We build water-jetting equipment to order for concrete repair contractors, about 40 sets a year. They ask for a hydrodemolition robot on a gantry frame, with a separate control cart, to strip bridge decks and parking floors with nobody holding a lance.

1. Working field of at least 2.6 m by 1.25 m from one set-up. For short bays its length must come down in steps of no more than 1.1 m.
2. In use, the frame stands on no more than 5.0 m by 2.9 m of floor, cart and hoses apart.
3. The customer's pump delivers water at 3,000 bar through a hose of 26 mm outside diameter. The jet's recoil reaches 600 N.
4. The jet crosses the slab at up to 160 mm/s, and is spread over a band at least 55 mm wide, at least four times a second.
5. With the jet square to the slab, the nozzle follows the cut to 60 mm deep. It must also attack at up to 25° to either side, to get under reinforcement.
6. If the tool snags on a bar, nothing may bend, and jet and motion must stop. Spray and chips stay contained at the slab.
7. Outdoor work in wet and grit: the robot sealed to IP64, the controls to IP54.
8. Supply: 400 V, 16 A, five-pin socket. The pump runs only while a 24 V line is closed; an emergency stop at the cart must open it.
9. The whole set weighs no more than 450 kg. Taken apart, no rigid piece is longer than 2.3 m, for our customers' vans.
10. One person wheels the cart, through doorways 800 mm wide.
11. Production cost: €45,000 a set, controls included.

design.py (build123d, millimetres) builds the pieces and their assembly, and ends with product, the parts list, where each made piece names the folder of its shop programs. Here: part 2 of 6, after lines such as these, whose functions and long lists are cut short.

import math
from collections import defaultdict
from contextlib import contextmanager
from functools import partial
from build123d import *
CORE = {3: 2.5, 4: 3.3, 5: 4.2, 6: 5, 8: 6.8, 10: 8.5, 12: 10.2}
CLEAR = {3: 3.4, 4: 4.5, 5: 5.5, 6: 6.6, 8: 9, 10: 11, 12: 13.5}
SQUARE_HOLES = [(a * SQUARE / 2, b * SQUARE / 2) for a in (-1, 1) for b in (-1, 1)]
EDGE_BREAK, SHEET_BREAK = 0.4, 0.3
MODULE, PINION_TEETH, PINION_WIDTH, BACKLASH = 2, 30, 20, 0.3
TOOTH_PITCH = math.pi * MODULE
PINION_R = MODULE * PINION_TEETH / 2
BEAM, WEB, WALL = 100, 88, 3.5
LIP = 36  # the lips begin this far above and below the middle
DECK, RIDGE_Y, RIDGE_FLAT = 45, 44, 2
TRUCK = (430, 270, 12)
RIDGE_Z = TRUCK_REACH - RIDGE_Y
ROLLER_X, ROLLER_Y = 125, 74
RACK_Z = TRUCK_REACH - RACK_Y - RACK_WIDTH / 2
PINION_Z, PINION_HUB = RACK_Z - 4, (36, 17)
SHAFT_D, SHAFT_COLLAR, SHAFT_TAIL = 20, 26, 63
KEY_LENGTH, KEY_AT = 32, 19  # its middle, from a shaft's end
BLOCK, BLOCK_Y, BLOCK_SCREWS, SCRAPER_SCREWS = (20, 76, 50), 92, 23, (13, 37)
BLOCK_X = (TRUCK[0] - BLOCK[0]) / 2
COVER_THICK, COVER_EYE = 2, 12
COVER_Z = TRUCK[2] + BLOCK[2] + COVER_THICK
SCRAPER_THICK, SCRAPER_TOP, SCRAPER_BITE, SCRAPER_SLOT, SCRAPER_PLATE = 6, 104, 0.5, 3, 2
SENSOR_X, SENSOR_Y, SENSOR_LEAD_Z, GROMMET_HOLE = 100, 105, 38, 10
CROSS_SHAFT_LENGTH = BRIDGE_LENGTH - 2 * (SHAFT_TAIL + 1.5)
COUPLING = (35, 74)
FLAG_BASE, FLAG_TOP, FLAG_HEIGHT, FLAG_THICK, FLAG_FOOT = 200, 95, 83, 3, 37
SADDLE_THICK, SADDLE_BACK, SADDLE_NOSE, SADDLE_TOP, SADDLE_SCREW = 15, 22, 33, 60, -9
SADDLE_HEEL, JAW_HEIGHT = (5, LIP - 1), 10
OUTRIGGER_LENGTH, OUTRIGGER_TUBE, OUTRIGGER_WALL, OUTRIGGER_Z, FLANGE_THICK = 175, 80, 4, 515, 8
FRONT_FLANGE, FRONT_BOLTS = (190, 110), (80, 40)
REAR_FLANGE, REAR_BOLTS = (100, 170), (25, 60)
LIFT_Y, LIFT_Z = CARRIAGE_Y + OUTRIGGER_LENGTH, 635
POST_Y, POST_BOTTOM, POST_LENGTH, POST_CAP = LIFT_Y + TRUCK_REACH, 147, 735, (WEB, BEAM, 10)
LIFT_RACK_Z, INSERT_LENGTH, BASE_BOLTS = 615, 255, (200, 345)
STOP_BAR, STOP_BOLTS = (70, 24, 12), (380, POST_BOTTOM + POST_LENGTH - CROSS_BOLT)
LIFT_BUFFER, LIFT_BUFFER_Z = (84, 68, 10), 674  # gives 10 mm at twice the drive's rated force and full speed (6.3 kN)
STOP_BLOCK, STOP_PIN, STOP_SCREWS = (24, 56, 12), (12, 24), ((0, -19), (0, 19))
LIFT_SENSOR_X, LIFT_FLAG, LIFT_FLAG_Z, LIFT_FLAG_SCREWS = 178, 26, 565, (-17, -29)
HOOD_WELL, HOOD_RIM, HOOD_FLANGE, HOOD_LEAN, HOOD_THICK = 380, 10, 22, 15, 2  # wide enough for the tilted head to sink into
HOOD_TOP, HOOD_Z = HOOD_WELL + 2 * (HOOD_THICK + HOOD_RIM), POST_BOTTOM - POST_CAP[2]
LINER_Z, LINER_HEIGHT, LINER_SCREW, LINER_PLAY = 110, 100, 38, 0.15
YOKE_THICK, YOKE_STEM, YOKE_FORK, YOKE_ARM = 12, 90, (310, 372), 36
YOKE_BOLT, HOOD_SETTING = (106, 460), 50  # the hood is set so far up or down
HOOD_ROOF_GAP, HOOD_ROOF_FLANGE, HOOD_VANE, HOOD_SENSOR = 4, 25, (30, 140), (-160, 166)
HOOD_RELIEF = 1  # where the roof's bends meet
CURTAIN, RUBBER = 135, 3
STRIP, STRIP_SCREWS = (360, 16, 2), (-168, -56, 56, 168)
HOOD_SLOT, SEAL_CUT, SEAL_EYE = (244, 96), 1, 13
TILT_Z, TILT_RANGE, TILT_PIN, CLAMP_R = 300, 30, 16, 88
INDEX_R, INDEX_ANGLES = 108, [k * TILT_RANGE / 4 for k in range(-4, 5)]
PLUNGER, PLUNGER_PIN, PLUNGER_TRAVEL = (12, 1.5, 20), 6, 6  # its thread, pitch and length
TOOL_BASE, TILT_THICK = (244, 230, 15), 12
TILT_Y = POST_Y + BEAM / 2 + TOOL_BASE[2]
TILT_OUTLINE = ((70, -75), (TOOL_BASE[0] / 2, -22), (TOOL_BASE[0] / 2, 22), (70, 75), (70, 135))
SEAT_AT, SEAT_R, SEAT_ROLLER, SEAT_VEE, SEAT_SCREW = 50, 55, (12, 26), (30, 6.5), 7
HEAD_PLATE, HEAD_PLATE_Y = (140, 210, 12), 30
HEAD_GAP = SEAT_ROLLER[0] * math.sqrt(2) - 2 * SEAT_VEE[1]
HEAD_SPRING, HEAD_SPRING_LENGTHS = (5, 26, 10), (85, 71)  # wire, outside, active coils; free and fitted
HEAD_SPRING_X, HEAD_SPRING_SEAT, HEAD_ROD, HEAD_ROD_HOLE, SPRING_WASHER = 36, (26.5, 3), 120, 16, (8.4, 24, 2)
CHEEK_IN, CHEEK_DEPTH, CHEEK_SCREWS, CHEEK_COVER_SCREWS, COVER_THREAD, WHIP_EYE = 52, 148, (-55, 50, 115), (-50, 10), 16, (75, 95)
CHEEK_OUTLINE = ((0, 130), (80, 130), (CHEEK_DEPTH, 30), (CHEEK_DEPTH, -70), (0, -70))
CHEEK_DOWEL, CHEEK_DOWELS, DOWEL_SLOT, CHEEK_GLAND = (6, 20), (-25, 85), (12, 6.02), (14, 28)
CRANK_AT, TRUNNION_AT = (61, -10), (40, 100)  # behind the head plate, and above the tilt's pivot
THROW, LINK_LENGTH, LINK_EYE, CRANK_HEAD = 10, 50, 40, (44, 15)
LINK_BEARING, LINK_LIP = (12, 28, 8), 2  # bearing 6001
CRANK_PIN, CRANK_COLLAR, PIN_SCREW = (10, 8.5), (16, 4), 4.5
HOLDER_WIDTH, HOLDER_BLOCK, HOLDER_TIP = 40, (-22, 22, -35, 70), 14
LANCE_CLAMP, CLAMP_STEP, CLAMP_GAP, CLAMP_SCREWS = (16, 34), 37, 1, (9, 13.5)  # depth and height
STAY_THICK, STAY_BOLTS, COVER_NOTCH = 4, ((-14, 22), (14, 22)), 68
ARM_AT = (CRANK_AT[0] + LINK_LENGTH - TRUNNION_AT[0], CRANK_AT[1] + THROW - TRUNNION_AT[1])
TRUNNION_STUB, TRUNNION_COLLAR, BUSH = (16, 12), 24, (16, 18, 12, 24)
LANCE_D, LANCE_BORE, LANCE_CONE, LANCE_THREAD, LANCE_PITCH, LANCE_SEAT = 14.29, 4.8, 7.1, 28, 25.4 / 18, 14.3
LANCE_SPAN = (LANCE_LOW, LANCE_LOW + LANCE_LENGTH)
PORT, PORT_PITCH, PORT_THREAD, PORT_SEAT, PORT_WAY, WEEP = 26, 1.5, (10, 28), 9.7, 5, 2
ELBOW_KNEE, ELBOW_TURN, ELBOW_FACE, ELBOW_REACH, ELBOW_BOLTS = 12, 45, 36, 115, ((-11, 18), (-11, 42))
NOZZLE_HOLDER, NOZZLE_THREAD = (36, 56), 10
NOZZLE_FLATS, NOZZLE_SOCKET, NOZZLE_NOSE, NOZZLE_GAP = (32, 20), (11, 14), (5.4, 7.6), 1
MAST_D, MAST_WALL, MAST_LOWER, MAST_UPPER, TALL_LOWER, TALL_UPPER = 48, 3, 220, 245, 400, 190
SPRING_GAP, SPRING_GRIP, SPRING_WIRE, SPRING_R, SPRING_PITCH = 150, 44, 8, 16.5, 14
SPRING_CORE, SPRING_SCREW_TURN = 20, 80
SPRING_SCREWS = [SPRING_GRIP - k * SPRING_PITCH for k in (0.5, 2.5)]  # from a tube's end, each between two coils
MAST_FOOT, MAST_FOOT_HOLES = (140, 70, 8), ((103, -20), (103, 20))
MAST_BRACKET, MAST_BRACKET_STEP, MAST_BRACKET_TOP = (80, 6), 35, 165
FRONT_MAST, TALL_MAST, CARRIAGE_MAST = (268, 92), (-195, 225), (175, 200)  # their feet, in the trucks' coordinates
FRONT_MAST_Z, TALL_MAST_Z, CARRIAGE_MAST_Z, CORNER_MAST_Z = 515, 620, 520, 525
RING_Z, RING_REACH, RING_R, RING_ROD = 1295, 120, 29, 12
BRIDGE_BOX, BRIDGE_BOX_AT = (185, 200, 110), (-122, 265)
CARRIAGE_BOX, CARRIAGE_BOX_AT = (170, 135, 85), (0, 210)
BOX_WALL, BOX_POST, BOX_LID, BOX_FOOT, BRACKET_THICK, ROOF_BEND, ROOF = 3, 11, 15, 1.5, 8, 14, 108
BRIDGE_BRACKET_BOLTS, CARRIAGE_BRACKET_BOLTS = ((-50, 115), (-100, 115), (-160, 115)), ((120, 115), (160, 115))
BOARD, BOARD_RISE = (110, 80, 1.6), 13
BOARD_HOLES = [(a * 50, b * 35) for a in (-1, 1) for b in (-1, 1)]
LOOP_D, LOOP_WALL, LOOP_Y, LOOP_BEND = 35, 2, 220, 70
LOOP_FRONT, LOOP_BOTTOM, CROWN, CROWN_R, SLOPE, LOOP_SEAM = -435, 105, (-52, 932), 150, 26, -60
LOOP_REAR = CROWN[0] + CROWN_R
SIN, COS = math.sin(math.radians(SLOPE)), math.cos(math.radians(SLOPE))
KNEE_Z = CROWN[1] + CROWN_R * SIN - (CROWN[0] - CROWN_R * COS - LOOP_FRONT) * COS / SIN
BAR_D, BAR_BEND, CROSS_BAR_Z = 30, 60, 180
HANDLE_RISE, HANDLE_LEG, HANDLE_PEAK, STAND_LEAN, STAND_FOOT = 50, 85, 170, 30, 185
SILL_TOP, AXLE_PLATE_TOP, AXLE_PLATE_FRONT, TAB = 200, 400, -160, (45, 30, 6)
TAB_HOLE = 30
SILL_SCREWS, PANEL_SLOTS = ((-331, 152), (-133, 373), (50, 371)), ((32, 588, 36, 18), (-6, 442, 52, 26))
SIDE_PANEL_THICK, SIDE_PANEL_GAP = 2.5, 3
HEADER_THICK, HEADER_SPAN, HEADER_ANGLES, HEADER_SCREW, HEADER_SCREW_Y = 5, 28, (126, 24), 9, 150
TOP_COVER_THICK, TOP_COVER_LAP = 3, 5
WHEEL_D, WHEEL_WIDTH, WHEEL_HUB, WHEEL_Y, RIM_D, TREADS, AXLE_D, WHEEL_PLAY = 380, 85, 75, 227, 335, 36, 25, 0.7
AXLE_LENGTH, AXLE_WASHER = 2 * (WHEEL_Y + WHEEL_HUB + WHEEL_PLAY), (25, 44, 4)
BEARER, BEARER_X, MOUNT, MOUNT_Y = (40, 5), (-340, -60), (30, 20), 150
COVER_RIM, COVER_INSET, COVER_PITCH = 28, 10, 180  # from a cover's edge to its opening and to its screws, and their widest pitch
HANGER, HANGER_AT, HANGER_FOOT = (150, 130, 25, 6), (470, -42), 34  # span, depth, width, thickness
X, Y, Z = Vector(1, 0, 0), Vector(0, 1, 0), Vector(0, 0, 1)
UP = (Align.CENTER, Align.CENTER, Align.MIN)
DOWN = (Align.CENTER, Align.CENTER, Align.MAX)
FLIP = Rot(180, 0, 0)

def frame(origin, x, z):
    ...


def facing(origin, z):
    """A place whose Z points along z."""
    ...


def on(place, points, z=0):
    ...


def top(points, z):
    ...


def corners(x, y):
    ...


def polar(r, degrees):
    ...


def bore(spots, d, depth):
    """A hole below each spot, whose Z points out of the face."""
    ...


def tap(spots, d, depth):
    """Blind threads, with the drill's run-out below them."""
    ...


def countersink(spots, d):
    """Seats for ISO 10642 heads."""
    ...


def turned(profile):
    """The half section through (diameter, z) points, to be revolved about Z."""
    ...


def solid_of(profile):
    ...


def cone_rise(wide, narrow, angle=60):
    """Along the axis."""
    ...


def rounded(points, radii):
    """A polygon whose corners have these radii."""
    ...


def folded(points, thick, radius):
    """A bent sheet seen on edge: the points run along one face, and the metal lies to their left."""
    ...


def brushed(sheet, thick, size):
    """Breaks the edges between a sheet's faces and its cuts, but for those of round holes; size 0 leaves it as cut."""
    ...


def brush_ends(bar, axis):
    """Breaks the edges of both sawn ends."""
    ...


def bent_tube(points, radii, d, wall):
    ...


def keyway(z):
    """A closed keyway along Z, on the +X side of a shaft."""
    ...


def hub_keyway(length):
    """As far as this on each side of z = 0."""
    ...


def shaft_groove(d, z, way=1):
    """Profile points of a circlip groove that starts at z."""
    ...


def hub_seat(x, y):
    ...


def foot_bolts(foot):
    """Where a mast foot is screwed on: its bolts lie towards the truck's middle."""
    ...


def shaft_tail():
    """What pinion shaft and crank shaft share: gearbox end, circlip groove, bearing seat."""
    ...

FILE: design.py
def make_pinion():
    """The keyway is timed to a tooth, so that both ends of the bridge stand square."""
    base, root, tip = PINION_R * math.cos(math.radians(20)), PINION_R - 1.25 * MODULE, PINION_R + MODULE

    def involute(r):
        angle = math.acos(min(base / r, 1))
        return math.degrees(math.tan(angle) - angle)

    def half_tooth(r):
        return math.degrees((TOOTH_PITCH / 2 - BACKLASH) / (2 * PINION_R)) + involute(PINION_R) - involute(r)

    radii, step = (base, (base + tip) / 2, tip), 360 / PINION_TEETH
    with BuildPart() as pinion:
        with BuildSketch():
            with BuildLine():
                for k in range(PINION_TEETH):
                    rise, fall = ([polar(r, k * step + side * half_tooth(r)) for r in radii] for side in (-1, 1))
                    Line(polar(root, k * step - half_tooth(base) - 0.6), rise[0])
                    ThreePointArc(*rise)
                    Line(rise[2], fall[2])
                    ThreePointArc(*fall[::-1])
                    Polyline(fall[0], polar(root, k * step + half_tooth(base) + 0.6), polar(root, (k + 1) * step - half_tooth(base) - 0.6))
            make_face()
        extrude(amount=PINION_WIDTH)
        Cylinder(PINION_HUB[0] / 2, PINION_HUB[1], align=DOWN)
        bore([Pos(0, 0, PINION_WIDTH)], SHAFT_D, PINION_WIDTH + PINION_HUB[1])
        hub_keyway(PINION_WIDTH)
    return pinion.part


def make_cross_shaft():
    with BuildPart() as shaft:
        Cylinder(SHAFT_D / 2, CROSS_SHAFT_LENGTH)
        for side in (-1, 1):
            keyway(side * (CROSS_SHAFT_LENGTH / 2 - KEY_AT))
    return shaft.part


def coupling_profile():
    d, long = COUPLING
    return [(d - 2, 0), (d, 1), (d, long - 1), (d - 2, long)], [(SHAFT_D + 1, 0), (SHAFT_D + 0.02, 0.5), (SHAFT_D + 0.02, long - 0.5), (SHAFT_D + 1, long)]


def make_shaft_coupling():
    outside, inside = coupling_profile()
    with BuildPart() as sleeve:
        revolve(turned(outside + inside[::-1]), Axis.Z)
        hub_keyway(COUPLING[1])
        bore([facing((-COUPLING[0] / 2, 0, COUPLING[1] * k / 4), -X) for k in (1, 3)], 6, COUPLING[0] / 2)
    return sleeve.part


def make_end_block():
    with BuildPart() as block:
        Box(*BLOCK, align=UP)
        bore(top([(0, -BLOCK_SCREWS), (0, BLOCK_SCREWS)], BLOCK[2]), CLEAR[6], BLOCK[2])
        bore([facing((BLOCK[0] / 2, 0, z), X) for z in SCRAPER_SCREWS], 5, BLOCK[0])
    return block.part


def make_scraper():
    """Presses on the ridge and passes the rack; its slots let it follow. X runs from the truck plate, Y from the beam's middle."""
    low, crest, ridge, tip = DECK + 0.5, BEAM / 2 - SCRAPER_BITE, RIDGE_Z - TRUCK[2], RIDGE_FLAT / 2
    step, over, vee = RACK_Z - TRUCK[2] - 2, BLOCK_Y - BLOCK[1] / 2, tip + crest - low
    with BuildPart() as scraper:
        with BuildSketch():
            Polygon((0, low), (ridge - vee, low), (ridge - tip, crest), (ridge + tip, crest), (ridge + vee, low), (step, low), (step, over), (BLOCK[2], over), (BLOCK[2], SCRAPER_TOP), (0, SCRAPER_TOP), align=None)
            with Locations(*[(x, BLOCK_Y) for x in SCRAPER_SCREWS]):
                SlotCenterToCenter(SCRAPER_SLOT, CLEAR[5], rotation=90, mode=Mode.SUBTRACT)
        extrude(amount=SCRAPER_THICK)
    return scraper.part


def make_scraper_plate():
    low = BLOCK_Y - BLOCK[1] / 2 + 2
    with BuildPart() as plate:
        with BuildSketch():
            with Locations((0, low)):
                RectangleRounded(BLOCK[2], SCRAPER_TOP - low, 4, align=Align.MIN)
        extrude(amount=SCRAPER_PLATE)
        bore(top([(x, BLOCK_Y) for x in SCRAPER_SCREWS], SCRAPER_PLATE), CLEAR[5], SCRAPER_PLATE)
    return plate.part


COVER_SCREWS = [(a * BLOCK_X, BLOCK_Y + b * BLOCK_SCREWS) for a, b in corners(1, 1)]


def grommets(sensor_x):
    return [facing((x, TRUCK[1] / 2, SENSOR_LEAD_Z), Y) for x in (-sensor_x, sensor_x)]


def truck_cover(sensor_x=0):
    edge = TRUCK[1] / 2
    with BuildPart() as cover:
        with BuildSketch(Plane.YZ):
            add(folded([(edge, TRUCK[2] + 0.5), (edge, COVER_Z), (BLOCK_Y - BLOCK[1] / 2, COVER_Z)], COVER_THICK, COVER_THICK))
        extrude(amount=TRUCK[0] / 2, both=True)
        bore(top(COVER_SCREWS, COVER_Z), CLEAR[6], COVER_THICK)
        bore(top([(-ROLLER_X, ROLLER_Y), (ROLLER_X, ROLLER_Y)], COVER_Z), COVER_EYE, COVER_THICK)
        if sensor_x:
            bore(top([(-sensor_x, SENSOR_Y), (sensor_x, SENSOR_Y)], COVER_Z), 12.3, COVER_THICK)
            bore(grommets(sensor_x), GROMMET_HOLE, COVER_THICK)
    return cover.part


def make_roller_cover(edge=SHEET_BREAK):
    return brushed(truck_cover(), COVER_THICK, edge)


def make_sensor_cover(edge=SHEET_BREAK):
    return brushed(truck_cover(SENSOR_X), COVER_THICK, edge)


def make_lift_sensor_cover(edge=SHEET_BREAK):
    return brushed(truck_cover(LIFT_SENSOR_X), COVER_THICK, edge)


# ---------------------------------------------------------------- limit flags


def flag_angle(length):
    """Stands on the beam's deck; its foot points to -Y."""
    with BuildPart() as angle:
        with BuildSketch(Plane.YZ):
            add(folded([(-FLAG_FOOT, 0), (0, 0), (0, FLAG_HEIGHT)], FLAG_THICK, FLAG_THICK))
        extrude(amount=length / 2, both=True)
    return angle.part


def make_limit_flag():
    with BuildPart() as flag:
        add(flag_angle(FLAG_BASE))
        with BuildSketch(Plane.XZ):
            side = [(FLAG_BASE / 2, 0), (FLAG_BASE / 2, 20), (FLAG_TOP / 2, FLAG_HEIGHT)]
            Polygon(*side, *[(-x, z) for x, z in reversed(side)], align=None)
        extrude(amount=FLAG_FOOT, mode=Mode.INTERSECT)
        bore([facing((x, 0, FLAG_HEIGHT - 28), Y) for x in (-28, 0, 28)], 6, FLAG_THICK)
    return flag.part


def make_lift_flag():
    """On the post, between the lift's two sensors"""
    with BuildPart() as flag:
        add(flag_angle(LIFT_FLAG))
        bore(top([(0, y) for y in LIFT_FLAG_SCREWS], FLAG_THICK), CLEAR[5], FLAG_THICK)
    return flag.part


SADDLE_BOLT = facing((SADDLE_SCREW, SADDLE_TOP, SADDLE_THICK / 2), Y)


def make_flag_saddle():
    """Welded on the flag's foot; its vee locates the flag on the beam's outer ridge. X runs inward from the lip's face, Y up from the beam's middle."""
    vee, foot, (heel, low) = BEAM / 2 - RIDGE_Y, DECK + FLAG_THICK, SADDLE_HEEL
    under = [(-SADDLE_BACK, low), (heel - SADDLE_BACK, low), (heel - SADDLE_BACK, DECK), (0, DECK), (vee, DECK + vee), (2 * vee - FLAG_THICK, foot), (SADDLE_NOSE, foot)]
    with BuildPart() as saddle:
        with BuildSketch():
            add(rounded([*under, (SADDLE_NOSE, SADDLE_TOP), (-SADDLE_BACK, SADDLE_TOP)], (0, 0, 2, 0, 0, 0, 0, 3, 4)))
        extrude(amount=SADDLE_THICK)
        bore([SADDLE_BOLT], CLEAR[8], SADDLE_TOP - DECK)
    return saddle.part


def make_flag_jaw():
    """Its bolt draws its nib up under the lip. Slackened, it swings aside, and the flag lifts off."""
    toe, high = (BEAM - WEB) / 2 - 2, SADDLE_HEEL[1]
    with BuildPart() as jaw:
        with BuildSketch():
            add(rounded([(-SADDLE_BACK, high - JAW_HEIGHT), (toe, high - JAW_HEIGHT), (toe, LIP), (toe - 2, LIP), (toe - 4, high), (-SADDLE_BACK, high)], (3, 3, 0, 0, 0, 0)))
        extrude(amount=SADDLE_THICK)
        bore([SADDLE_BOLT], 8, SADDLE_TOP)
    return jaw.part


# ---------------------------------------------------------------- outrigger, post and hood


def flange(size, bolts):
    with BuildPart() as plate:
        with BuildSketch():
            RectangleRounded(*size, 10)
            Circle(20, mode=Mode.SUBTRACT)  # vents the tube
        extrude(amount=FLANGE_THICK)
        bore(top(corners(*bolts), FLANGE_THICK), CLEAR[8], FLANGE_THICK)
    return plate.part


def make_outrigger_front_flange():
    return flange(FRONT_FLANGE, FRONT_BOLTS)


def make_outrigger_rear_flange():
    return flange(REAR_FLANGE, REAR_BOLTS)


def make_outrigger_tube():
    with BuildPart() as tube:
        with BuildSketch():
            RectangleRounded(OUTRIGGER_TUBE, OUTRIGGER_TUBE, 2 * OUTRIGGER_WALL)
            RectangleRounded(OUTRIGGER_TUBE - 2 * OUTRIGGER_WALL, OUTRIGGER_TUBE - 2 * OUTRIGGER_WALL, OUTRIGGER_WALL, mode=Mode.SUBTRACT)
        extrude(amount=OUTRIGGER_LENGTH - 2 * FLANGE_THICK)
    return tube.part


def make_post_cap():
    """Closes the post, and passes between the scrapers."""
    with BuildPart() as cap:
        with BuildSketch():
            RectangleRounded(*POST_CAP[:2], 4)
        extrude(amount=POST_CAP[2])
        bore(top(SQUARE_HOLES, POST_CAP[2]), CLEAR[10], POST_CAP[2])
    return cap.part


def make_stop_bar():
    """Lies between the post's lips as the nut of a cross bolt, and ends the lift's travel on the buffer"""
    with BuildPart() as bar:
        with BuildSketch():
            RectangleRounded(*STOP_BAR[:2], 3)
        extrude(amount=STOP_BAR[2])
        bore([FLIP], 10, STOP_BAR[2])
    return bar.part


def make_stop_block():
    """Dowelled and screwed to the lift plate, in the gap in front of the post; it backs the buffer over most of its width"""
    thick = STOP_BLOCK[2]
    with BuildPart() as block:
        with BuildSketch():
            RectangleRounded(*STOP_BLOCK[:2], 3)
        extrude(amount=thick)
        bore([FLIP], STOP_PIN[0], thick)
        bore(top(STOP_SCREWS, thick), CLEAR[6], thick)
        countersink(top(STOP_SCREWS, thick), 6)
    return block.part


def make_lift_buffer():
    """A pad of 90 Shore A round the stop block: each stop bar squeezes one end of it, flat against flat"""
    with BuildPart() as pad:
        with BuildSketch():
            RectangleRounded(*LIFT_BUFFER[:2], 3)
            RectangleRounded(*STOP_BLOCK[:2], 3, mode=Mode.SUBTRACT)
        extrude(amount=LIFT_BUFFER[2])
    return pad.part


HEAD_Y = TILT_Y + TILT_THICK + HEAD_GAP + HEAD_PLATE[2]
LANCE_Y = HEAD_Y + TRUNNION_AT[0]
HOOD_Y = LIFT_Y - YOKE_THICK + HOOD_THICK + HOOD_WELL / 2
SKIRTS = [Rot(0, 0, turn) * Pos(0, -HOOD_TOP / 2, -2 * HOOD_THICK) * Rot(90 - HOOD_LEAN, 0, 0) * Pos(0, -HOOD_FLANGE + STRIP[1] / 2, 2 * HOOD_THICK) for turn in range(0, 360, 90)]
SEAL_REACH = (HOOD_SLOT[1] + STRIP[1]) / 2 + 1
SEALS = [Rot(0, 0, turn) * Pos(0, -SEAL_REACH, -HOOD_THICK) * FLIP for turn in (0, 180)]
STRIP_HOLES = [(x, 0) for x in STRIP_SCREWS]


def make_splash_hood():
    """A rim, welded round the liner, whose flanges carry the curtains on studs."""
    half, flare, well = HOOD_TOP / 2, HOOD_FLANGE * math.sin(math.radians(HOOD_LEAN)), HOOD_TOP - 2 * (HOOD_RIM - LINER_PLAY)
    with BuildPart() as hood:
        with BuildSketch():
            Rectangle(HOOD_TOP, HOOD_TOP)
            Rectangle(well, well, mode=Mode.SUBTRACT)
        extrude(amount=-HOOD_THICK)
        for way in (X, -X, Y, -Y):
            hinge = Axis(way * half - Z * 2 * HOOD_THICK, Z.cross(way))
            with BuildSketch(Plane(way * half - Z * HOOD_THICK / 2, Z.cross(way), way)) as edge:
                Rectangle(HOOD_TOP, HOOD_THICK)
            revolve(edge.sketch, hinge, 90 - HOOD_LEAN)
            with BuildSketch(Plane(way * half, way, Z)) as skirt:
                Polygon((0, -half), (HOOD_FLANGE, -half - flare), (HOOD_FLANGE, half + flare), (0, half), align=None)
            extrude(skirt.sketch.rotate(hinge, 90 - HOOD_LEAN), amount=-HOOD_THICK)
        bore([spot for seat in SKIRTS for spot in on(seat, STRIP_HOLES)], 5, HOOD_THICK)
    return hood.part


LINERS = [Pos(0, LINER_Z) * Rot(0, 0, turn) for turn in (0, 180)]  # on the yoke


def liner_screws(x):
    """In a liner's coordinates."""
    return [facing((x, y, YOKE_THICK / 2), X) for y in (-LINER_SCREW, LINER_SCREW)]


def make_hood_liner(edge=SHEET_BREAK):
    """Two of these, welded together at the rear, are three walls of the well that the roof moves in; the yoke is the fourth"""
    half = HOOD_WELL / 2 + HOOD_THICK
    back = 2 * half - YOKE_THICK
    with BuildPart() as liner:
        with BuildSketch(Plane((0, 0, 0), X, Y)):
            add(folded([(half, -YOKE_THICK), (half, back), (0, back)], HOOD_THICK, HOOD_THICK))
        extrude(amount=LINER_HEIGHT / 2, both=True)
        bore(liner_screws(half), CLEAR[6], HOOD_THICK)
    return brushed(liner.part, HOOD_THICK, edge)


def make_hood_yoke():
    """Hangs the hood on the lift plate; its slots set the curtains on the slab. Y runs up from the slab, Z away from the post"""
    (x, z), (throat, crotch) = YOKE_BOLT, YOKE_FORK
    outer, inner, tip = x + YOKE_ARM / 2, x - YOKE_ARM / 2, z + HOOD_SETTING + YOKE_ARM / 2
    low, high = LINER_Z - LINER_HEIGHT / 2, LINER_Z + LINER_HEIGHT / 2
    side = [(HOOD_WELL / 2, low), (HOOD_WELL / 2, high), (YOKE_STEM / 2, high), (YOKE_STEM / 2, throat), (outer, crotch - 20), (outer, tip), (inner, tip), (inner, crotch)]
    radii = [2, 10, 20, 30, 30, 10, 10, 15]
    with BuildPart() as yoke:
        with BuildSketch():
            add(rounded(side + [(-a, b) for a, b in reversed(side)], radii + radii[::-1]))
            with Locations(HOOD_SENSOR):
                Circle(YOKE_ARM / 2)
            with Locations((-x, z), (x, z)):
                SlotCenterToCenter(2 * HOOD_SETTING, CLEAR[8], rotation=90, mode=Mode.SUBTRACT)
        extrude(amount=YOKE_THICK)
        bore(top([HOOD_SENSOR], YOKE_THICK), 12, YOKE_THICK)
        tap([liner * seat for liner in LINERS for seat in liner_screws(HOOD_WELL / 2)], 6, 16)
    return yoke.part


HOOD_ROOF_FRONT = LIFT_Y + HOOD_ROOF_GAP - LANCE_Y


def make_hood_roof(edge=SHEET_BREAK):
    """A tray under the post, with the lance at its origin. The hood's sensor loses its vane, and stops the jet, when it leaves the liner at either end"""
    half, front, back = HOOD_WELL / 2 - HOOD_ROOF_GAP, HOOD_ROOF_FRONT, HOOD_Y + HOOD_WELL / 2 - HOOD_ROOF_GAP - LANCE_Y
    bend = 2 * HOOD_THICK

    def channel(a, b):
        return folded([(a, HOOD_ROOF_FLANGE), (a, -HOOD_THICK), (b, -HOOD_THICK), (b, HOOD_ROOF_FLANGE)], HOOD_THICK, HOOD_THICK)

    with BuildPart() as roof:
        with BuildSketch(Plane.YZ):
            add(channel(front, back))
        extrude(amount=half - bend, both=True)
        with BuildSketch(Plane.XZ.offset(bend - back)):
            add(channel(-half, half))
        extrude(amount=back - front - 2 * bend)
        with Locations(*[(side * half, y) for side in (-1, 1) for y in (front, back)]):
            Box(2 * (bend + HOOD_RELIEF), 2 * (bend + HOOD_RELIEF), 3 * HOOD_ROOF_FLANGE, mode=Mode.SUBTRACT)
        with BuildSketch(Plane.XZ.offset(-front)):
            left, right = (HOOD_SENSOR[0] + side * HOOD_VANE[0] / 2 for side in (-1, 1))
            add(rounded([(left, HOOD_ROOF_FLANGE), (right, HOOD_ROOF_FLANGE), (right, HOOD_VANE[1]), (left, HOOD_VANE[1])], (0, 0, 5, 5)))
        extrude(amount=-HOOD_THICK)
        with BuildSketch():
            RectangleRounded(*HOOD_SLOT, 20)
        extrude(amount=-HOOD_THICK, mode=Mode.SUBTRACT)
        bore(top([(x, y + POST_Y - LANCE_Y) for x, y in SQUARE_HOLES], 0), CLEAR[10], HOOD_THICK)
        bore([spot for seat in SEALS for spot in on(seat, STRIP_HOLES)], CLEAR[5], HOOD_THICK)
    return brushed(roof.part, HOOD_THICK, edge)


def make_curtain():
    """Hangs to the slab outside the jet's widest strike, at every height of the lift."""
    lean, up = math.radians(HOOD_LEAN), HOOD_FLANGE - STRIP[1] / 2
    half = HOOD_TOP / 2 + 2 * HOOD_THICK * math.cos(lean) - 0.5
    side = [(half, up), (half + CURTAIN * math.sin(lean), up - CURTAIN)]
    with BuildPart() as curtain:
        with BuildSketch():
            Polygon(*side[::-1], *[(-x, y) for x, y in side], align=None)
        extrude(amount=RUBBER)
        bore(top(STRIP_HOLES, RUBBER), CLEAR[5], RUBBER)
    return curtain.part


def make_hood_seal():
    """Two of these close the hood's slot. The lance brushes their fingers aside, and swings in a cut at each attack angle"""
    drop, lip = TILT_Z - POST_BOTTOM + POST_CAP[2] + HOOD_THICK, SEAL_CUT / 2 - SEAL_REACH
    with BuildPart() as seal:
        with BuildSketch():
            with Locations((0, lip)):
                Rectangle(STRIP[0], STRIP[1] / 2 - lip, align=(Align.CENTER, Align.MIN))
            with Locations(*[(drop * math.tan(math.radians(angle)), -SEAL_REACH) for angle in INDEX_ANGLES]):
                Rectangle(SEAL_CUT, HOOD_SLOT[1], mode=Mode.SUBTRACT)
            with Locations((0, -SEAL_REACH)):
                Circle(SEAL_EYE / 2, mode=Mode.SUBTRACT)
        extrude(amount=RUBBER)
        bore(top(STRIP_HOLES, RUBBER), CLEAR[5], RUBBER)
    return seal.part


def make_curtain_strip(edge=SHEET_BREAK):
    with BuildPart() as strip:
        with BuildSketch():
            RectangleRounded(*STRIP[:2], 3)
        extrude(amount=STRIP[2])
        bore(top(STRIP_HOLES, STRIP[2]), CLEAR[5], STRIP[2])
    return brushed(strip.part, STRIP[2], edge)


# ---------------------------------------------------------------- tilt head and oscillator


def make_tool_base():
    wide, high, thick = TOOL_BASE
    with BuildPart() as base:
        with BuildSketch():
            side = [(BEAM / 2 + 5, -high / 2), (wide / 2, -62), (wide / 2, 62), (BEAM / 2 + 5, high / 2 - 20)]
            add(rounded(side + [(-x, y) for x, y in reversed(side)], [12] * 8))
            for middle in (0, 180):  # the clamp screws stop at the slots' ends
                with BuildLine(mode=Mode.PRIVATE) as arc:
                    CenterArc((0, 0), CLAMP_R, middle - TILT_RANGE + 0.3, 2 * TILT_RANGE - 0.6)
                SlotArc(arc.edge(), CLEAR[10], mode=Mode.SUBTRACT)
        extrude(amount=thick)
        bore(top([(0, z - TILT_Z) for z in BASE_BOLTS], thick), 10, thick)
        bore(top([(0, 0)], thick), TILT_PIN + 0.05, thick)
        bore(top([polar(-INDEX_R, angle) for angle in INDEX_ANGLES], thick), PLUNGER_PIN + 0.1, thick)
    return base.part


HEAD_SCREWS, HEAD_SLOTS, HEAD_DOWELS = ([(side * (CHEEK_IN + TRUCK[2] / 2), y) for side in (-1, 1) for y in ys] for ys in (CHEEK_SCREWS, CHEEK_DOWELS[:1], CHEEK_DOWELS[1:]))
HEAD_RODS = [(side * HEAD_SPRING_X, SEAT_AT) for side in (-1, 1)]
SEATS = [Pos(0, SEAT_AT) * Rot(0, 0, 90 + 120 * k) * Pos(SEAT_R, 0) for k in range(3)]
SEAT_HOLES = [(-SEAT_SCREW, 0), (SEAT_SCREW, 0)]
SEAT_SCREWS = [spot * FLIP for seat in SEATS for spot in on(seat, SEAT_HOLES)]


def seat_vees(places):
    """90 degree grooves along each place's X, which end in their cutter's cone."""
    long, deep = SEAT_VEE
    for place in places:
        with BuildSketch(Plane(place)) as mouth:
            SlotCenterToCenter(long, 2 * deep)
        extrude(mouth.sketch, amount=0.1 - deep, taper=45, mode=Mode.SUBTRACT)


def make_tilt_plate():
    with BuildPart() as plate:
        with BuildSketch():
            add(rounded([*TILT_OUTLINE, *[(-x, y) for x, y in reversed(TILT_OUTLINE)]], [8] * 10))
        extrude(amount=TILT_THICK)
        bore(top([(0, 0)], TILT_THICK), TILT_PIN + 0.05, TILT_THICK)
        bore(top([(-CLAMP_R, 0), (CLAMP_R, 0)], TILT_THICK), 10, TILT_THICK)
        bore(top([(-INDEX_R, 0)], TILT_THICK), PLUNGER[0], TILT_THICK)
        seat_vees(lift_by(SEATS, TILT_THICK))
        for seats, d, hole in ((SEAT_SCREWS, 5, CLEAR[5]), ([spot * FLIP for spot in top(HEAD_RODS, 0)], 8, 8)):
            bore(seats, hole, TILT_THICK)
            countersink(seats, d)
    return plate.part


def make_seat_roller():
    """Screwed into a vee of the tilt plate; the head plate's vee sits on it."""
    d, long = SEAT_ROLLER
    with BuildPart() as roller:
        with BuildSketch(Plane.YZ):
            Circle(d / 2)
        extrude(amount=long / 2, both=True)
        bore(top(SEAT_HOLES, d / 2), 5, d)
    return roller.part


def make_head_plate():
    """Carries the oscillator. When the lance snags it rides up its rollers and opens the collision switch; freed, it drops back into place."""
    thick = HEAD_PLATE[2]
    with BuildPart() as plate:
        with BuildSketch():
            with Locations((0, HEAD_PLATE_Y)):
                RectangleRounded(*HEAD_PLATE[:2], 8)
            with Locations(*HEAD_SLOTS):  # a cheek's upper dowel locates it, and the lower one only squares it
                SlotOverall(*DOWEL_SLOT, rotation=90, mode=Mode.SUBTRACT)
        extrude(amount=thick)
        seat_vees([seat * FLIP for seat in SEATS])
        for spots, d in ((HEAD_SCREWS, CLEAR[6]), (HEAD_DOWELS, CHEEK_DOWEL[0]), (HEAD_RODS, HEAD_ROD_HOLE), ([(0, SEAT_AT)], 12)):
            bore(top(spots, thick), d, thick)
        bore(top(HEAD_RODS, thick), *HEAD_SPRING_SEAT)
        countersink([spot * FLIP for spot in top(HEAD_SCREWS, 0)], 6)
    return plate.part


def make_head_spring():
    """69 N/mm; its lock nut is run down until it has its fitted length. Drawn as a tube"""
    wire, outside, _ = HEAD_SPRING
    return make_ring(outside - 2 * wire, outside, HEAD_SPRING_LENGTHS[1])


def cheek(driven):
    """X runs back from the head plate, Y up from the tilt's pivot. Its seating edge is milled square to the bush's bore, and dowelled."""
    with BuildPart() as plate:
        with BuildSketch():
            add(rounded(CHEEK_OUTLINE[::-1], (0, 3, 3, 3, 0)))
        extrude(amount=TRUCK[2])
        bore(top([TRUNNION_AT], TRUCK[2]), BUSH[1], TRUCK[2])
        if driven:
            hub_seat(*CRANK_AT)
            bore(top([CHEEK_GLAND], TRUCK[2]), 12, TRUCK[2])
        else:
            bore(top([WHIP_EYE], TRUCK[2]), 8, TRUCK[2])
        tap([facing((0, y, TRUCK[2] / 2), -X) for y in CHEEK_SCREWS], 6, 15)
        bore([facing((0, y, TRUCK[2] / 2), -X) for y in CHEEK_DOWELS], CHEEK_DOWEL[0], CHEEK_DOWEL[1] / 2 + 3)
        tap([facing((CHEEK_DEPTH, y, TRUCK[2] / 2), X) for y in CHEEK_COVER_SCREWS], 5, COVER_THREAD)
    return plate.part


def make_drive_cheek():
    return cheek(True)


def make_idle_cheek():
    return cheek(False)


HEAD_COVER_SCREWS = [facing((CHEEK_DEPTH + COVER_THICK, y, side * (CHEEK_IN + TRUCK[2] / 2)), X) for side in (-1, 1) for y in CHEEK_COVER_SCREWS]


def make_oscillator_cover():
    """Closes crank, link and trunnions in between the cheeks, and drains by the lance's notch."""
    with BuildPart() as cover:
        with BuildSketch():
            add(folded([(max(x, 0.5), y) for x, y in CHEEK_OUTLINE], COVER_THICK, COVER_THICK))
        extrude(amount=CHEEK_IN + TRUCK[2], both=True)
        for corner, wide in ((CHEEK_OUTLINE[0], HOLDER_WIDTH + 2 * STAY_THICK), (CHEEK_OUTLINE[-1], round(LANCE_D))):
            with Locations(corner):
                Box(2 * COVER_NOTCH, 4 * COVER_THICK, wide + 4, mode=Mode.SUBTRACT)
        bore(HEAD_COVER_SCREWS, CLEAR[5], COVER_THICK)
    return cover.part


CRANK_FACE = TRUCK[2] + 1 + CRANK_HEAD[1]


def crank_profile():
    return [*shaft_tail(), (SHAFT_COLLAR, TRUCK[2] + 1), (CRANK_HEAD[0], TRUCK[2] + 1), (CRANK_HEAD[0], CRANK_FACE - 0.5), (CRANK_HEAD[0] - 1, CRANK_FACE)]


def make_crank_shaft():
    profile = crank_profile()
    with BuildPart() as shaft:
        revolve(turned([(0, profile[0][1]), *profile, (0, CRANK_FACE)]), Axis.Z)
        keyway(KEY_AT - SHAFT_TAIL)
        bore(top([(THROW, 0)], CRANK_FACE), CRANK_PIN[0], CRANK_PIN[1] + 1.5)
        bore([facing((CRANK_HEAD[0] / 2, 0, CRANK_FACE - PIN_SCREW), X)], 5, CRANK_HEAD[0] / 2 - THROW)
    return shaft.part


def crank_pin_profile():
    stub, seat, end = CRANK_PIN[0] + 0.02, LINK_BEARING[0] + 0.01, CRANK_COLLAR[1] + LINK_BEARING[2]
    groove = shaft_groove(LINK_BEARING[0], end)
    return [(stub - 1, -CRANK_PIN[1]), (stub, 0.5 - CRANK_PIN[1]), (stub, 0), (CRANK_COLLAR[0], 0), CRANK_COLLAR, (seat, CRANK_COLLAR[1]), (seat, end), *groove, (seat, groove[1][1]), (seat, end + 2.1), (seat - 0.8, end + 2.5)]


def make_crank_pin():
    return solid_of(crank_pin_profile())


def link_blank():
    with BuildSketch() as blank:
        with Locations((LINK_LENGTH / 2, 0)):
            SlotCenterToCenter(LINK_LENGTH, LINK_EYE)
        with Locations((0, 0), (LINK_LENGTH, 0)):
            Circle(LINK_BEARING[1] / 2 - LINK_LIP, mode=Mode.SUBTRACT)
    return blank.sketch


def make_crank_link():
    """Its two seats open to opposite sides, so that the lips keep it on its bearings both ways."""
    _, seat, wide = LINK_BEARING
    with BuildPart() as link:
        extrude(link_blank(), amount=wide + 2 * LINK_LIP)
        bore([Pos(0, 0, wide + 2 * LINK_LIP), Pos(LINK_LENGTH, 0) * FLIP], seat - 0.02, wide + LINK_LIP)
    return link.part


CLAMP_MID = HOLDER_BLOCK[3] - LANCE_CLAMP[1] / 2


def clamp_screws(x):
    return [facing((x, CLAMP_MID + y, z), X) for y, z in corners(*CLAMP_SCREWS)]


def holder_blank():
    front, back, low, high = HOLDER_BLOCK
    x, y = ARM_AT
    return rounded([(front, high), (front, low), (14, low), (x - HOLDER_TIP, y - HOLDER_TIP), (x + HOLDER_TIP + 10, y - HOLDER_TIP), (back, 0), (back, high)], (2, 5, 12, 10, 10, 30, 2))

def make_lance_holder():
    """X runs back from the lance, Y up from the trunnions, Z along them."""
    (front, back, low, high), (x, y) = HOLDER_BLOCK, ARM_AT
    with BuildPart() as holder:
        extrude(holder_blank(), amount=HOLDER_WIDTH / 2, both=True)
        bore([facing((0, high, 0), Y)], LANCE_SEAT, high - low)
        with Locations((-CLAMP_GAP / 2, high)):
            Box(back + CLAMP_GAP, CLAMP_STEP, HOLDER_WIDTH, align=(Align.MIN, Align.MAX, Align.CENTER), mode=Mode.SUBTRACT)
        bore(clamp_screws(0), 6, -front)
        bore(top([(0, 0)], HOLDER_WIDTH / 2), TRUNNION_STUB[0], HOLDER_WIDTH)
        bore(top(STAY_BOLTS, HOLDER_WIDTH / 2), CLEAR[6], HOLDER_WIDTH)
        bore([facing((x, y, -HOLDER_WIDTH / 2), -Z)], CRANK_PIN[0], CRANK_PIN[1] + 1.5)
        bore([facing((x, y - HOLDER_TIP, PIN_SCREW - HOLDER_WIDTH / 2), -Y)], 5, HOLDER_TIP)
    return holder.part


def make_lance_clamp():
    """The holder's cap: four screws squeeze the lance between the two. In the holder's coordinates."""
    deep, high = LANCE_CLAMP
    with BuildPart() as clamp:
        with Locations((deep, CLAMP_MID)):
            Box(deep - CLAMP_GAP / 2, high, HOLDER_WIDTH, align=(Align.MAX, Align.CENTER, Align.CENTER))
        bore([facing((0, HOLDER_BLOCK[3], 0), Y)], LANCE_SEAT, high)
        bore(clamp_screws(deep), CLEAR[6], deep)
    return clamp.part


STAY_HOLES = [*STAY_BOLTS, *[(x, LANCE_SPAN[1] + y) for x, y in ELBOW_BOLTS]]


def make_elbow_stay():
    """Two tie the hose's elbow to the holder, so that neither the hose's pull nor the recoil passes through the lance's threads."""
    front, back, *_ = HOLDER_BLOCK
    low, high = STAY_HOLES[0][1] - 8, STAY_HOLES[-1][1] + 9
    with BuildPart() as stay:
        with BuildSketch():
            add(rounded([(front, low), (back, low), (back, LANCE_SPAN[1]), (0, high), (front, high)], [5] * 5))
        extrude(amount=STAY_THICK)
        bore(top(STAY_HOLES, STAY_THICK), CLEAR[6], STAY_THICK)
    return stay.part


def trunnion_profile():
    stub, journal = TRUNNION_STUB[0] + 0.03, BUSH[0] - 0.04
    shoulder = CHEEK_IN - HOLDER_WIDTH / 2 - 1.2
    end = shoulder + BUSH[2] + 1
    return [(stub - 1, -TRUNNION_STUB[1]), (stub, 0.5 - TRUNNION_STUB[1]), (stub, 0), (TRUNNION_COLLAR, 0), (TRUNNION_COLLAR, shoulder), (journal, shoulder), (journal, end - 0.8), (journal - 1.6, end)]


def make_trunnion():
    """Its stub is knurled, and pressed into the holder."""
    return solid_of(trunnion_profile())


def port_profile():
    """From the waterway to the mouth; z = 0 is the lance's tip."""
    floor, (start, mouth) = cone_rise(PORT_SEAT, LANCE_CONE), PORT_THREAD
    seat = [(PORT_WAY, -cone_rise(LANCE_CONE, PORT_WAY)), (PORT_SEAT, floor), (PORT - PORT_PITCH, floor)]
    return [*seat, (PORT - PORT_PITCH, start - 4), (PORT + 0.3, start - 4), (PORT + 0.3, start), (PORT, start), (PORT, mouth)]


NOZZLE_FACE = PORT_THREAD[1] - NOZZLE_HOLDER[1]


def nozzle_holder_profile():
    """The cones of lance and nozzle each seal in a 60 degree seat."""
    d, low, mouth, (thread_end, floor) = NOZZLE_HOLDER[0], NOZZLE_FACE, PORT_THREAD[1], NOZZLE_SOCKET
    outside = [(d - 12, low), (d, low + 10), (d, mouth - 1), (d - 2, mouth)]
    nozzle = [(NOZZLE_THREAD, low), (NOZZLE_THREAD, low + thread_end), (CORE[10], low + thread_end), (CORE[10], low + floor), (NOZZLE_NOSE[1], low + floor), (PORT_WAY, low + floor + cone_rise(NOZZLE_NOSE[1], PORT_WAY))]
    return outside, nozzle + port_profile()


WEEP_HOLES = [facing((NOZZLE_HOLDER[0] / 2, 0, z), X) for z in (PORT_THREAD[0] - 2, NOZZLE_FACE + sum(NOZZLE_SOCKET) / 2)]


def make_nozzle_holder():
    """A weep hole behind each seat keeps a leak's pressure off the threads."""
    outside, inside = nozzle_holder_profile()
    flats, high = NOZZLE_FLATS
    with BuildPart() as holder:
        revolve(turned(outside + inside[::-1]), Axis.Z)
        with Locations(*[(0, side * flats, outside[0][1]) for side in (-1, 1)]):
            Box(flats, flats, high, align=UP, mode=Mode.SUBTRACT)
        bore(WEEP_HOLES, WEEP, NOZZLE_HOLDER[0] / 2)
    return holder.part


# ---------------------------------------------------------------- masts and box brackets


def spring_screws(end, way):
    return [Rot(0, 0, SPRING_SCREW_TURN) * facing((MAST_D / 2, 0, end + way * z), X) for z in SPRING_SCREWS]


def mast_tube(length, upper, hole=None):
    with BuildPart() as tube:
        with BuildSketch():
            Circle(MAST_D / 2)
            Circle(MAST_D / 2 - MAST_WALL, mode=Mode.SUBTRACT)
        extrude(amount=length)
        bore(spring_screws(0 if upper else length, 1 if upper else -1), CLEAR[5], MAST_D / 2)
        if hole:
            bore([facing((0, -MAST_D / 2, hole), -Y)], RING_ROD + 0.2, MAST_D)
    return tube.part


RING_HOLE = RING_Z + RING_R - TALL_MAST_Z - TALL_LOWER - SPRING_GAP


def make_mast_base():
    return mast_tube(MAST_LOWER, upper=False)


def make_mast_top():
    return mast_tube(MAST_UPPER, upper=True)


def make_tall_mast_base():
    with BuildPart() as tube:
        add(mast_tube(TALL_LOWER, upper=False))
        brush_ends(tube, Axis.Z)
    return tube.part


def make_tall_mast_top():
    return mast_tube(TALL_UPPER, upper=True, hole=RING_HOLE)


def make_hose_eye():
    """A rod welded through the tall mast; the hose slides in its curl, which hangs towards +Y. Curled in two bends"""
    back = RING_REACH + MAST_D / 2
    with BuildPart() as eye:
        with BuildLine() as path:
            Line((-back, -RING_R), (0, -RING_R))
            CenterArc((0, 0), RING_R, -90, 180)
            Line((0, RING_R), (-RING_ROD, RING_R))
            CenterArc((-RING_ROD, 0), RING_R, 90, 90)
            Line((-RING_ROD - RING_R, 0), (-RING_ROD - RING_R, RING_ROD - RING_R))
        with BuildSketch(Plane((-back, -RING_R, 0), z_dir=X)):
            Circle(RING_ROD / 2)
        sweep(path=path.wire())
    return eye.part


SPRING_TURNS = (SPRING_GAP + 2 * SPRING_GRIP) // SPRING_PITCH


def make_mast_spring():
    with BuildPart() as spring:
        with BuildLine() as coil:
            turns = [Helix(SPRING_PITCH, SPRING_PITCH, SPRING_R, center=(0, 0, k * SPRING_PITCH)) for k in range(SPRING_TURNS)]
        with BuildSketch(Plane.XZ):
            with Locations((SPRING_R, 0)):
                Circle(SPRING_WIRE / 2)
        sweep(path=coil.wire(), is_frenet=True)
    return spring.part


def make_spring_core():
    """Lies in the spring's end; two screws draw it, and the coils with it, against the tube's wall"""
    with BuildPart() as core:
        Cylinder(SPRING_CORE / 2, SPRING_GRIP, align=UP)
        bore([facing((SPRING_CORE / 2, 0, z), X) for z in SPRING_SCREWS], 5, SPRING_CORE)
    return core.part


def make_mast_foot():
    long, high, thick = MAST_FOOT
    with BuildPart() as foot:
        with BuildSketch():
            with Locations((long / 2 - 20, 0)):
                RectangleRounded(long, high, 8)
        extrude(amount=thick)
        bore(top(MAST_FOOT_HOLES, thick), CLEAR[8], thick)
    return foot.part


def make_corner_mast_bracket():
    wide, thick = MAST_BRACKET
    knee = BEAM / 2
    with BuildPart() as bracket:
        with BuildSketch(Plane.YZ):
            add(folded([(-wide / 2, 0), (knee, 0), (knee + MAST_BRACKET_STEP, MAST_BRACKET_STEP), (MAST_BRACKET_TOP, MAST_BRACKET_STEP)], thick, 8))
        extrude(amount=wide / 2, both=True)
        bore(top(SQUARE_HOLES, thick), CLEAR[8], thick)
    return bracket.part


def box_posts(size, at=(0, 0)):
    return [(at[0] + x, at[1] + y) for x, y in corners(size[0] / 2 - BOX_POST, size[1] / 2 - BOX_POST)]


def bracket_holes(size, at, bolts, mast):
    bore(top(box_posts(size, at), 0), CLEAR[5], BRACKET_THICK)
    bore(top(bolts, 0), CLEAR[8], BRACKET_THICK)
    bore(top(foot_bolts(mast), 0), 8, BRACKET_THICK)


def make_bridge_box_bracket():
    """In the drive truck's coordinates."""
    (x, y), (wide, high, _) = BRIDGE_BOX_AT, BRIDGE_BOX
    low = BRIDGE_BRACKET_BOLTS[0][1] - 20
    with BuildPart() as bracket:
        with BuildSketch():
            with Locations((x, (low + y + high / 2 + 3) / 2)):
                RectangleRounded(wide + 6, y + high / 2 + 3 - low, 6)
        extrude(amount=-BRACKET_THICK)
        bracket_holes(BRIDGE_BOX, BRIDGE_BOX_AT, BRIDGE_BRACKET_BOLTS, TALL_MAST)
    return bracket.part


def make_carriage_box_bracket(edge=SHEET_BREAK):
    """In the carriage's coordinates; its top folds over the box as a roof."""
    (_, y), (wide, high, _) = CARRIAGE_BOX_AT, CARRIAGE_BOX
    half, end, roof = wide / 2 + 5, TRUCK[0] / 2, y + high / 2 + ROOF_BEND + BRACKET_THICK + 0.5
    low, tongue, shoulder = y - high / 2 - 2.5, CARRIAGE_BRACKET_BOLTS[0][1] - 20, y + high / 2 - 17
    with BuildPart() as bracket:
        with BuildSketch(Plane.YZ):
            add(folded([(low, -BRACKET_THICK), (roof, -BRACKET_THICK), (roof, ROOF)], BRACKET_THICK, ROOF_BEND))
        extrude(amount=half, both=True)
        with BuildSketch():
            add(rounded([(half, low), (half + 10, low), (half + 10, tongue), (end, tongue), (end, shoulder), (half, shoulder)], (0, 0, 6, 6, 6, 0)))
        extrude(amount=-BRACKET_THICK)
        bracket_holes(CARRIAGE_BOX, CARRIAGE_BOX_AT, CARRIAGE_BRACKET_BOLTS, CARRIAGE_MAST)
    return brushed(bracket.part, BRACKET_THICK, edge)


def make_axis_board():
    """Fuses the 24 V, switches two brakes and puts three pairs of sensors in series"""
    with BuildPart() as board:
        with BuildSketch():
            Rectangle(*BOARD[:2])
        extrude(amount=BOARD[2])
        bore(top(BOARD_HOLES, BOARD[2]), 3.2, BOARD[2])
    return board.part


# ---------------------------------------------------------------- cart


def slope(s, n=0):
    """(x, z) of a point s up the cart's sloping front and n out from it."""
    return LOOP_FRONT + s * SIN - n * COS, KNEE_Z + s * COS + n * SIN


def on_slope(s, n):
    x, z = slope(s, n)
    return frame((x, 0, z), -Y, (-COS, 0, SIN))


def slope_at_x(x, n):
    return slope((x - LOOP_FRONT + n * COS) / SIN, n)


def slope_at_z(z, n):
    return slope((z - KNEE_Z - n * SIN) / COS, n)


def loop_outline(inset=0):
    """Corners and radii of the side loop's centre line, or of a line inside it."""
    front, rear, low = LOOP_FRONT + inset, LOOP_REAR - inset, LOOP_BOTTOM + inset
    return [(front, low), slope_at_x(front, -inset), slope_at_x(rear, -inset), (rear, low)], [LOOP_BEND - inset, LOOP_BEND - inset, CROWN_R - inset, LOOP_BEND - inset]


def loop_path():
    points, radii = loop_outline()
    return [(x, 0, z) for x, z in [(LOOP_SEAM - 0.5, LOOP_BOTTOM), *points, (LOOP_SEAM + 0.5, LOOP_BOTTOM)]], radii


def make_cart_loop():
    """Its ends are butt-welded to each other; drawn with the root gap open"""
    return bent_tube(*loop_path(), LOOP_D, LOOP_WALL)


def handle_path():
    return [(0, -LOOP_Y, 0), (HANDLE_LEG, -LOOP_Y, 0), (HANDLE_PEAK, 0, 0), (HANDLE_LEG, LOOP_Y, 0), (0, LOOP_Y, 0)], [BAR_BEND] * 3


STAND_TOP = (LOOP_FRONT + LOOP_BEND - polar(LOOP_BEND, STAND_LEAN)[1], LOOP_BOTTOM + LOOP_BEND - polar(LOOP_BEND, STAND_LEAN)[0])
STAND_LEG = (STAND_TOP[1] - BAR_D / 2) / math.cos(math.radians(STAND_LEAN))
HANDLE_NOTCH = (math.sin(math.radians(HANDLE_RISE)), 0, math.cos(math.radians(HANDLE_RISE)))


def stand_path():
    return [(0, -LOOP_Y, 0), (STAND_LEG, -STAND_FOOT, 0), (STAND_LEG, STAND_FOOT, 0), (0, LOOP_Y, 0)], [BAR_BEND] * 2


def notches(way):
    """Copes both ends of a bar to the side loops."""
    bore([facing(Y * side * LOOP_Y + Vector(way) * 2 * LOOP_D, way) for side in (-1, 1)], LOOP_D, 4 * LOOP_D)


def make_cart_handle():
    with BuildPart() as handle:
        add(bent_tube(*handle_path(), BAR_D, LOOP_WALL))
        notches(HANDLE_NOTCH)
    return handle.part


def make_cart_stand():
    with BuildPart() as stand:
        add(bent_tube(*stand_path(), BAR_D, LOOP_WALL))
        notches(Z)
    return stand.part


def make_cart_cross_bar():
    with BuildPart() as bar:
        with BuildSketch(Plane.XZ):
            Circle(BAR_D / 2)
            Circle(BAR_D / 2 - LOOP_WALL, mode=Mode.SUBTRACT)
        extrude(amount=LOOP_Y, both=True)
        notches(Z)
    return bar.part


def make_axle_plate():
    """Welded into the loop's lower corners; X and Y are the cart's x and z."""
    (front, _, _, rear), radii = loop_outline(LOOP_D / 2)
    with BuildPart() as plate:
        with BuildSketch():
            add(rounded([front, rear, (rear[0], AXLE_PLATE_TOP), (AXLE_PLATE_FRONT, AXLE_PLATE_TOP), (AXLE_PLATE_FRONT - 60, SILL_TOP), (front[0], SILL_TOP)], (radii[0], radii[3], 0, 15, 30, 0)))
            with Locations((0, WHEEL_D / 2)):
                Circle(AXLE_D / 2 + 0.15, mode=Mode.SUBTRACT)
        extrude(amount=TAB[2])
        bore(top(SILL_SCREWS, TAB[2]), 6, TAB[2])
    return plate.part


def tab_places():
    """Where each panel tab meets the loop, and the angle at which it points inward."""
    x, z = polar(CROWN_R - LOOP_D / 2 - 0.9, 62)
    return [((CROWN[0] + x, CROWN[1] + z), 242), (slope(330, -LOOP_D / 2), -SLOPE), ((LOOP_REAR - LOOP_D / 2, 673), 180), ((LOOP_FRONT + LOOP_D / 2, 437), 0)]


PANEL_SCREWS = [*SILL_SCREWS, *[(x + polar(TAB_HOLE, angle)[0], z + polar(TAB_HOLE, angle)[1]) for (x, z), angle in tab_places()]]


def make_panel_tab():
    long, wide, thick = TAB
    with BuildPart() as tab:
        with BuildSketch():
            add(rounded([(0, -wide / 2), (long, -wide / 2), (long, wide / 2), (0, wide / 2)], (0, 10, 10, 0)))
        extrude(amount=thick)
        bore(top([(TAB_HOLE, 0)], thick), 6, thick)
    return tab.part


HANGER_HOLES = [(0, side * (HANGER[0] / 2 + HANGER_FOOT - 12)) for side in (-1, 1)]


def make_cable_hanger():
    span, deep, wide, thick = HANGER
    half = [(span / 2 + HANGER_FOOT, 0), (span / 2 - thick, 0), (span / 2 - thick, deep - thick)]
    with BuildPart() as hanger:
        with BuildSketch(Plane.YZ):
            add(folded([(-y, z) for y, z in half] + half[::-1], thick, thick))
        extrude(amount=wide / 2, both=True)
        bore(top(HANGER_HOLES, thick), 6, thick)
    return hanger.part


def side_panel(hanger_screws):
    with BuildPart() as panel:
        with BuildSketch():
            add(rounded(*loop_outline(LOOP_D / 2 + SIDE_PANEL_GAP)))
            for x, z, long, high in PANEL_SLOTS:
                with Locations((x, z)):
                    SlotOverall(long, high, mode=Mode.SUBTRACT)
            with Locations((0, WHEEL_D / 2)):
                Circle(AXLE_WASHER[1] / 2 + 2, mode=Mode.SUBTRACT)
        extrude(amount=SIDE_PANEL_THICK)
        bore(top([*PANEL_SCREWS, *hanger_screws], SIDE_PANEL_THICK), 7.5, SIDE_PANEL_THICK)
    return panel.part


def make_near_side_panel():
    return side_panel([])


def make_far_side_panel():
    return side_panel([slope(HANGER_AT[0] + s, HANGER_AT[1]) for _, s in HANGER_HOLES])


def arch(radius, thick, span, half, screws, d):
    """A rolled strip about the Y axis, centred on +Z; screws are angles towards +X."""
    with BuildPart() as strip:
        with BuildSketch(Plane.YZ) as edge:
            with Locations((0, radius + thick / 2)):
                Rectangle(2 * half, thick)
        revolve(edge.sketch.rotate(Axis.Y, -span / 2), Axis.Y, span)
        bore([Rot(0, angle, 0) * Pos(0, side * HEADER_SCREW_Y, radius + thick + 1) for angle in screws for side in (-1, 1)], d, thick + 2)
    return strip.part


TOP_COVER_SCREW = (HEADER_ANGLES[0] - HEADER_ANGLES[1]) / 2 - HEADER_SCREW


def make_cart_header(edge=SHEET_BREAK):
    return brushed(arch(CROWN_R - HEADER_THICK, HEADER_THICK, HEADER_SPAN, LOOP_Y - LOOP_D / 2, [HEADER_SCREW], 5), HEADER_THICK, edge)


def make_top_cover():
    """Plastic, so that the radio's aerial can lie under it."""
    return arch(CROWN_R, TOP_COVER_THICK, 2 * (TOP_COVER_SCREW + TOP_COVER_LAP), LOOP_Y - LOOP_D / 2 - 2, [-TOP_COVER_SCREW, TOP_COVER_SCREW], CLEAR[6])


def make_cart_axle():
    with BuildPart() as axle:
        Cylinder(AXLE_D / 2, AXLE_LENGTH)
        tap([facing(Z * side * AXLE_LENGTH / 2, Z * side) for side in (-1, 1)], 8, 17)
    return axle.part


def make_cabinet_bearer():
    leg, thick = BEARER
    with BuildPart() as angle:
        with BuildSketch(Plane.XZ):
            Polygon((0, 0), (leg, 0), (leg, thick), (thick, thick), (thick, leg), (0, leg), align=None)
        extrude(amount=LOOP_Y - TAB[2] / 2, both=True)
        bore(top([(leg / 2, -MOUNT_Y), (leg / 2, MOUNT_Y)], thick), CLEAR[8], thick)
    return angle.part


def cover_screws(size):
    """Those between the corners keep the cover flat on its gasket"""
    wide, high = (side - 2 * COVER_INSET for side in size)
    columns, rows = math.ceil(wide / COVER_PITCH), math.ceil(high / COVER_PITCH)
    return [(wide * (i / columns - 0.5), high * (j / rows - 0.5)) for i in range(columns + 1) for j in range(rows + 1) if i in (0, columns) or j in (0, rows)]
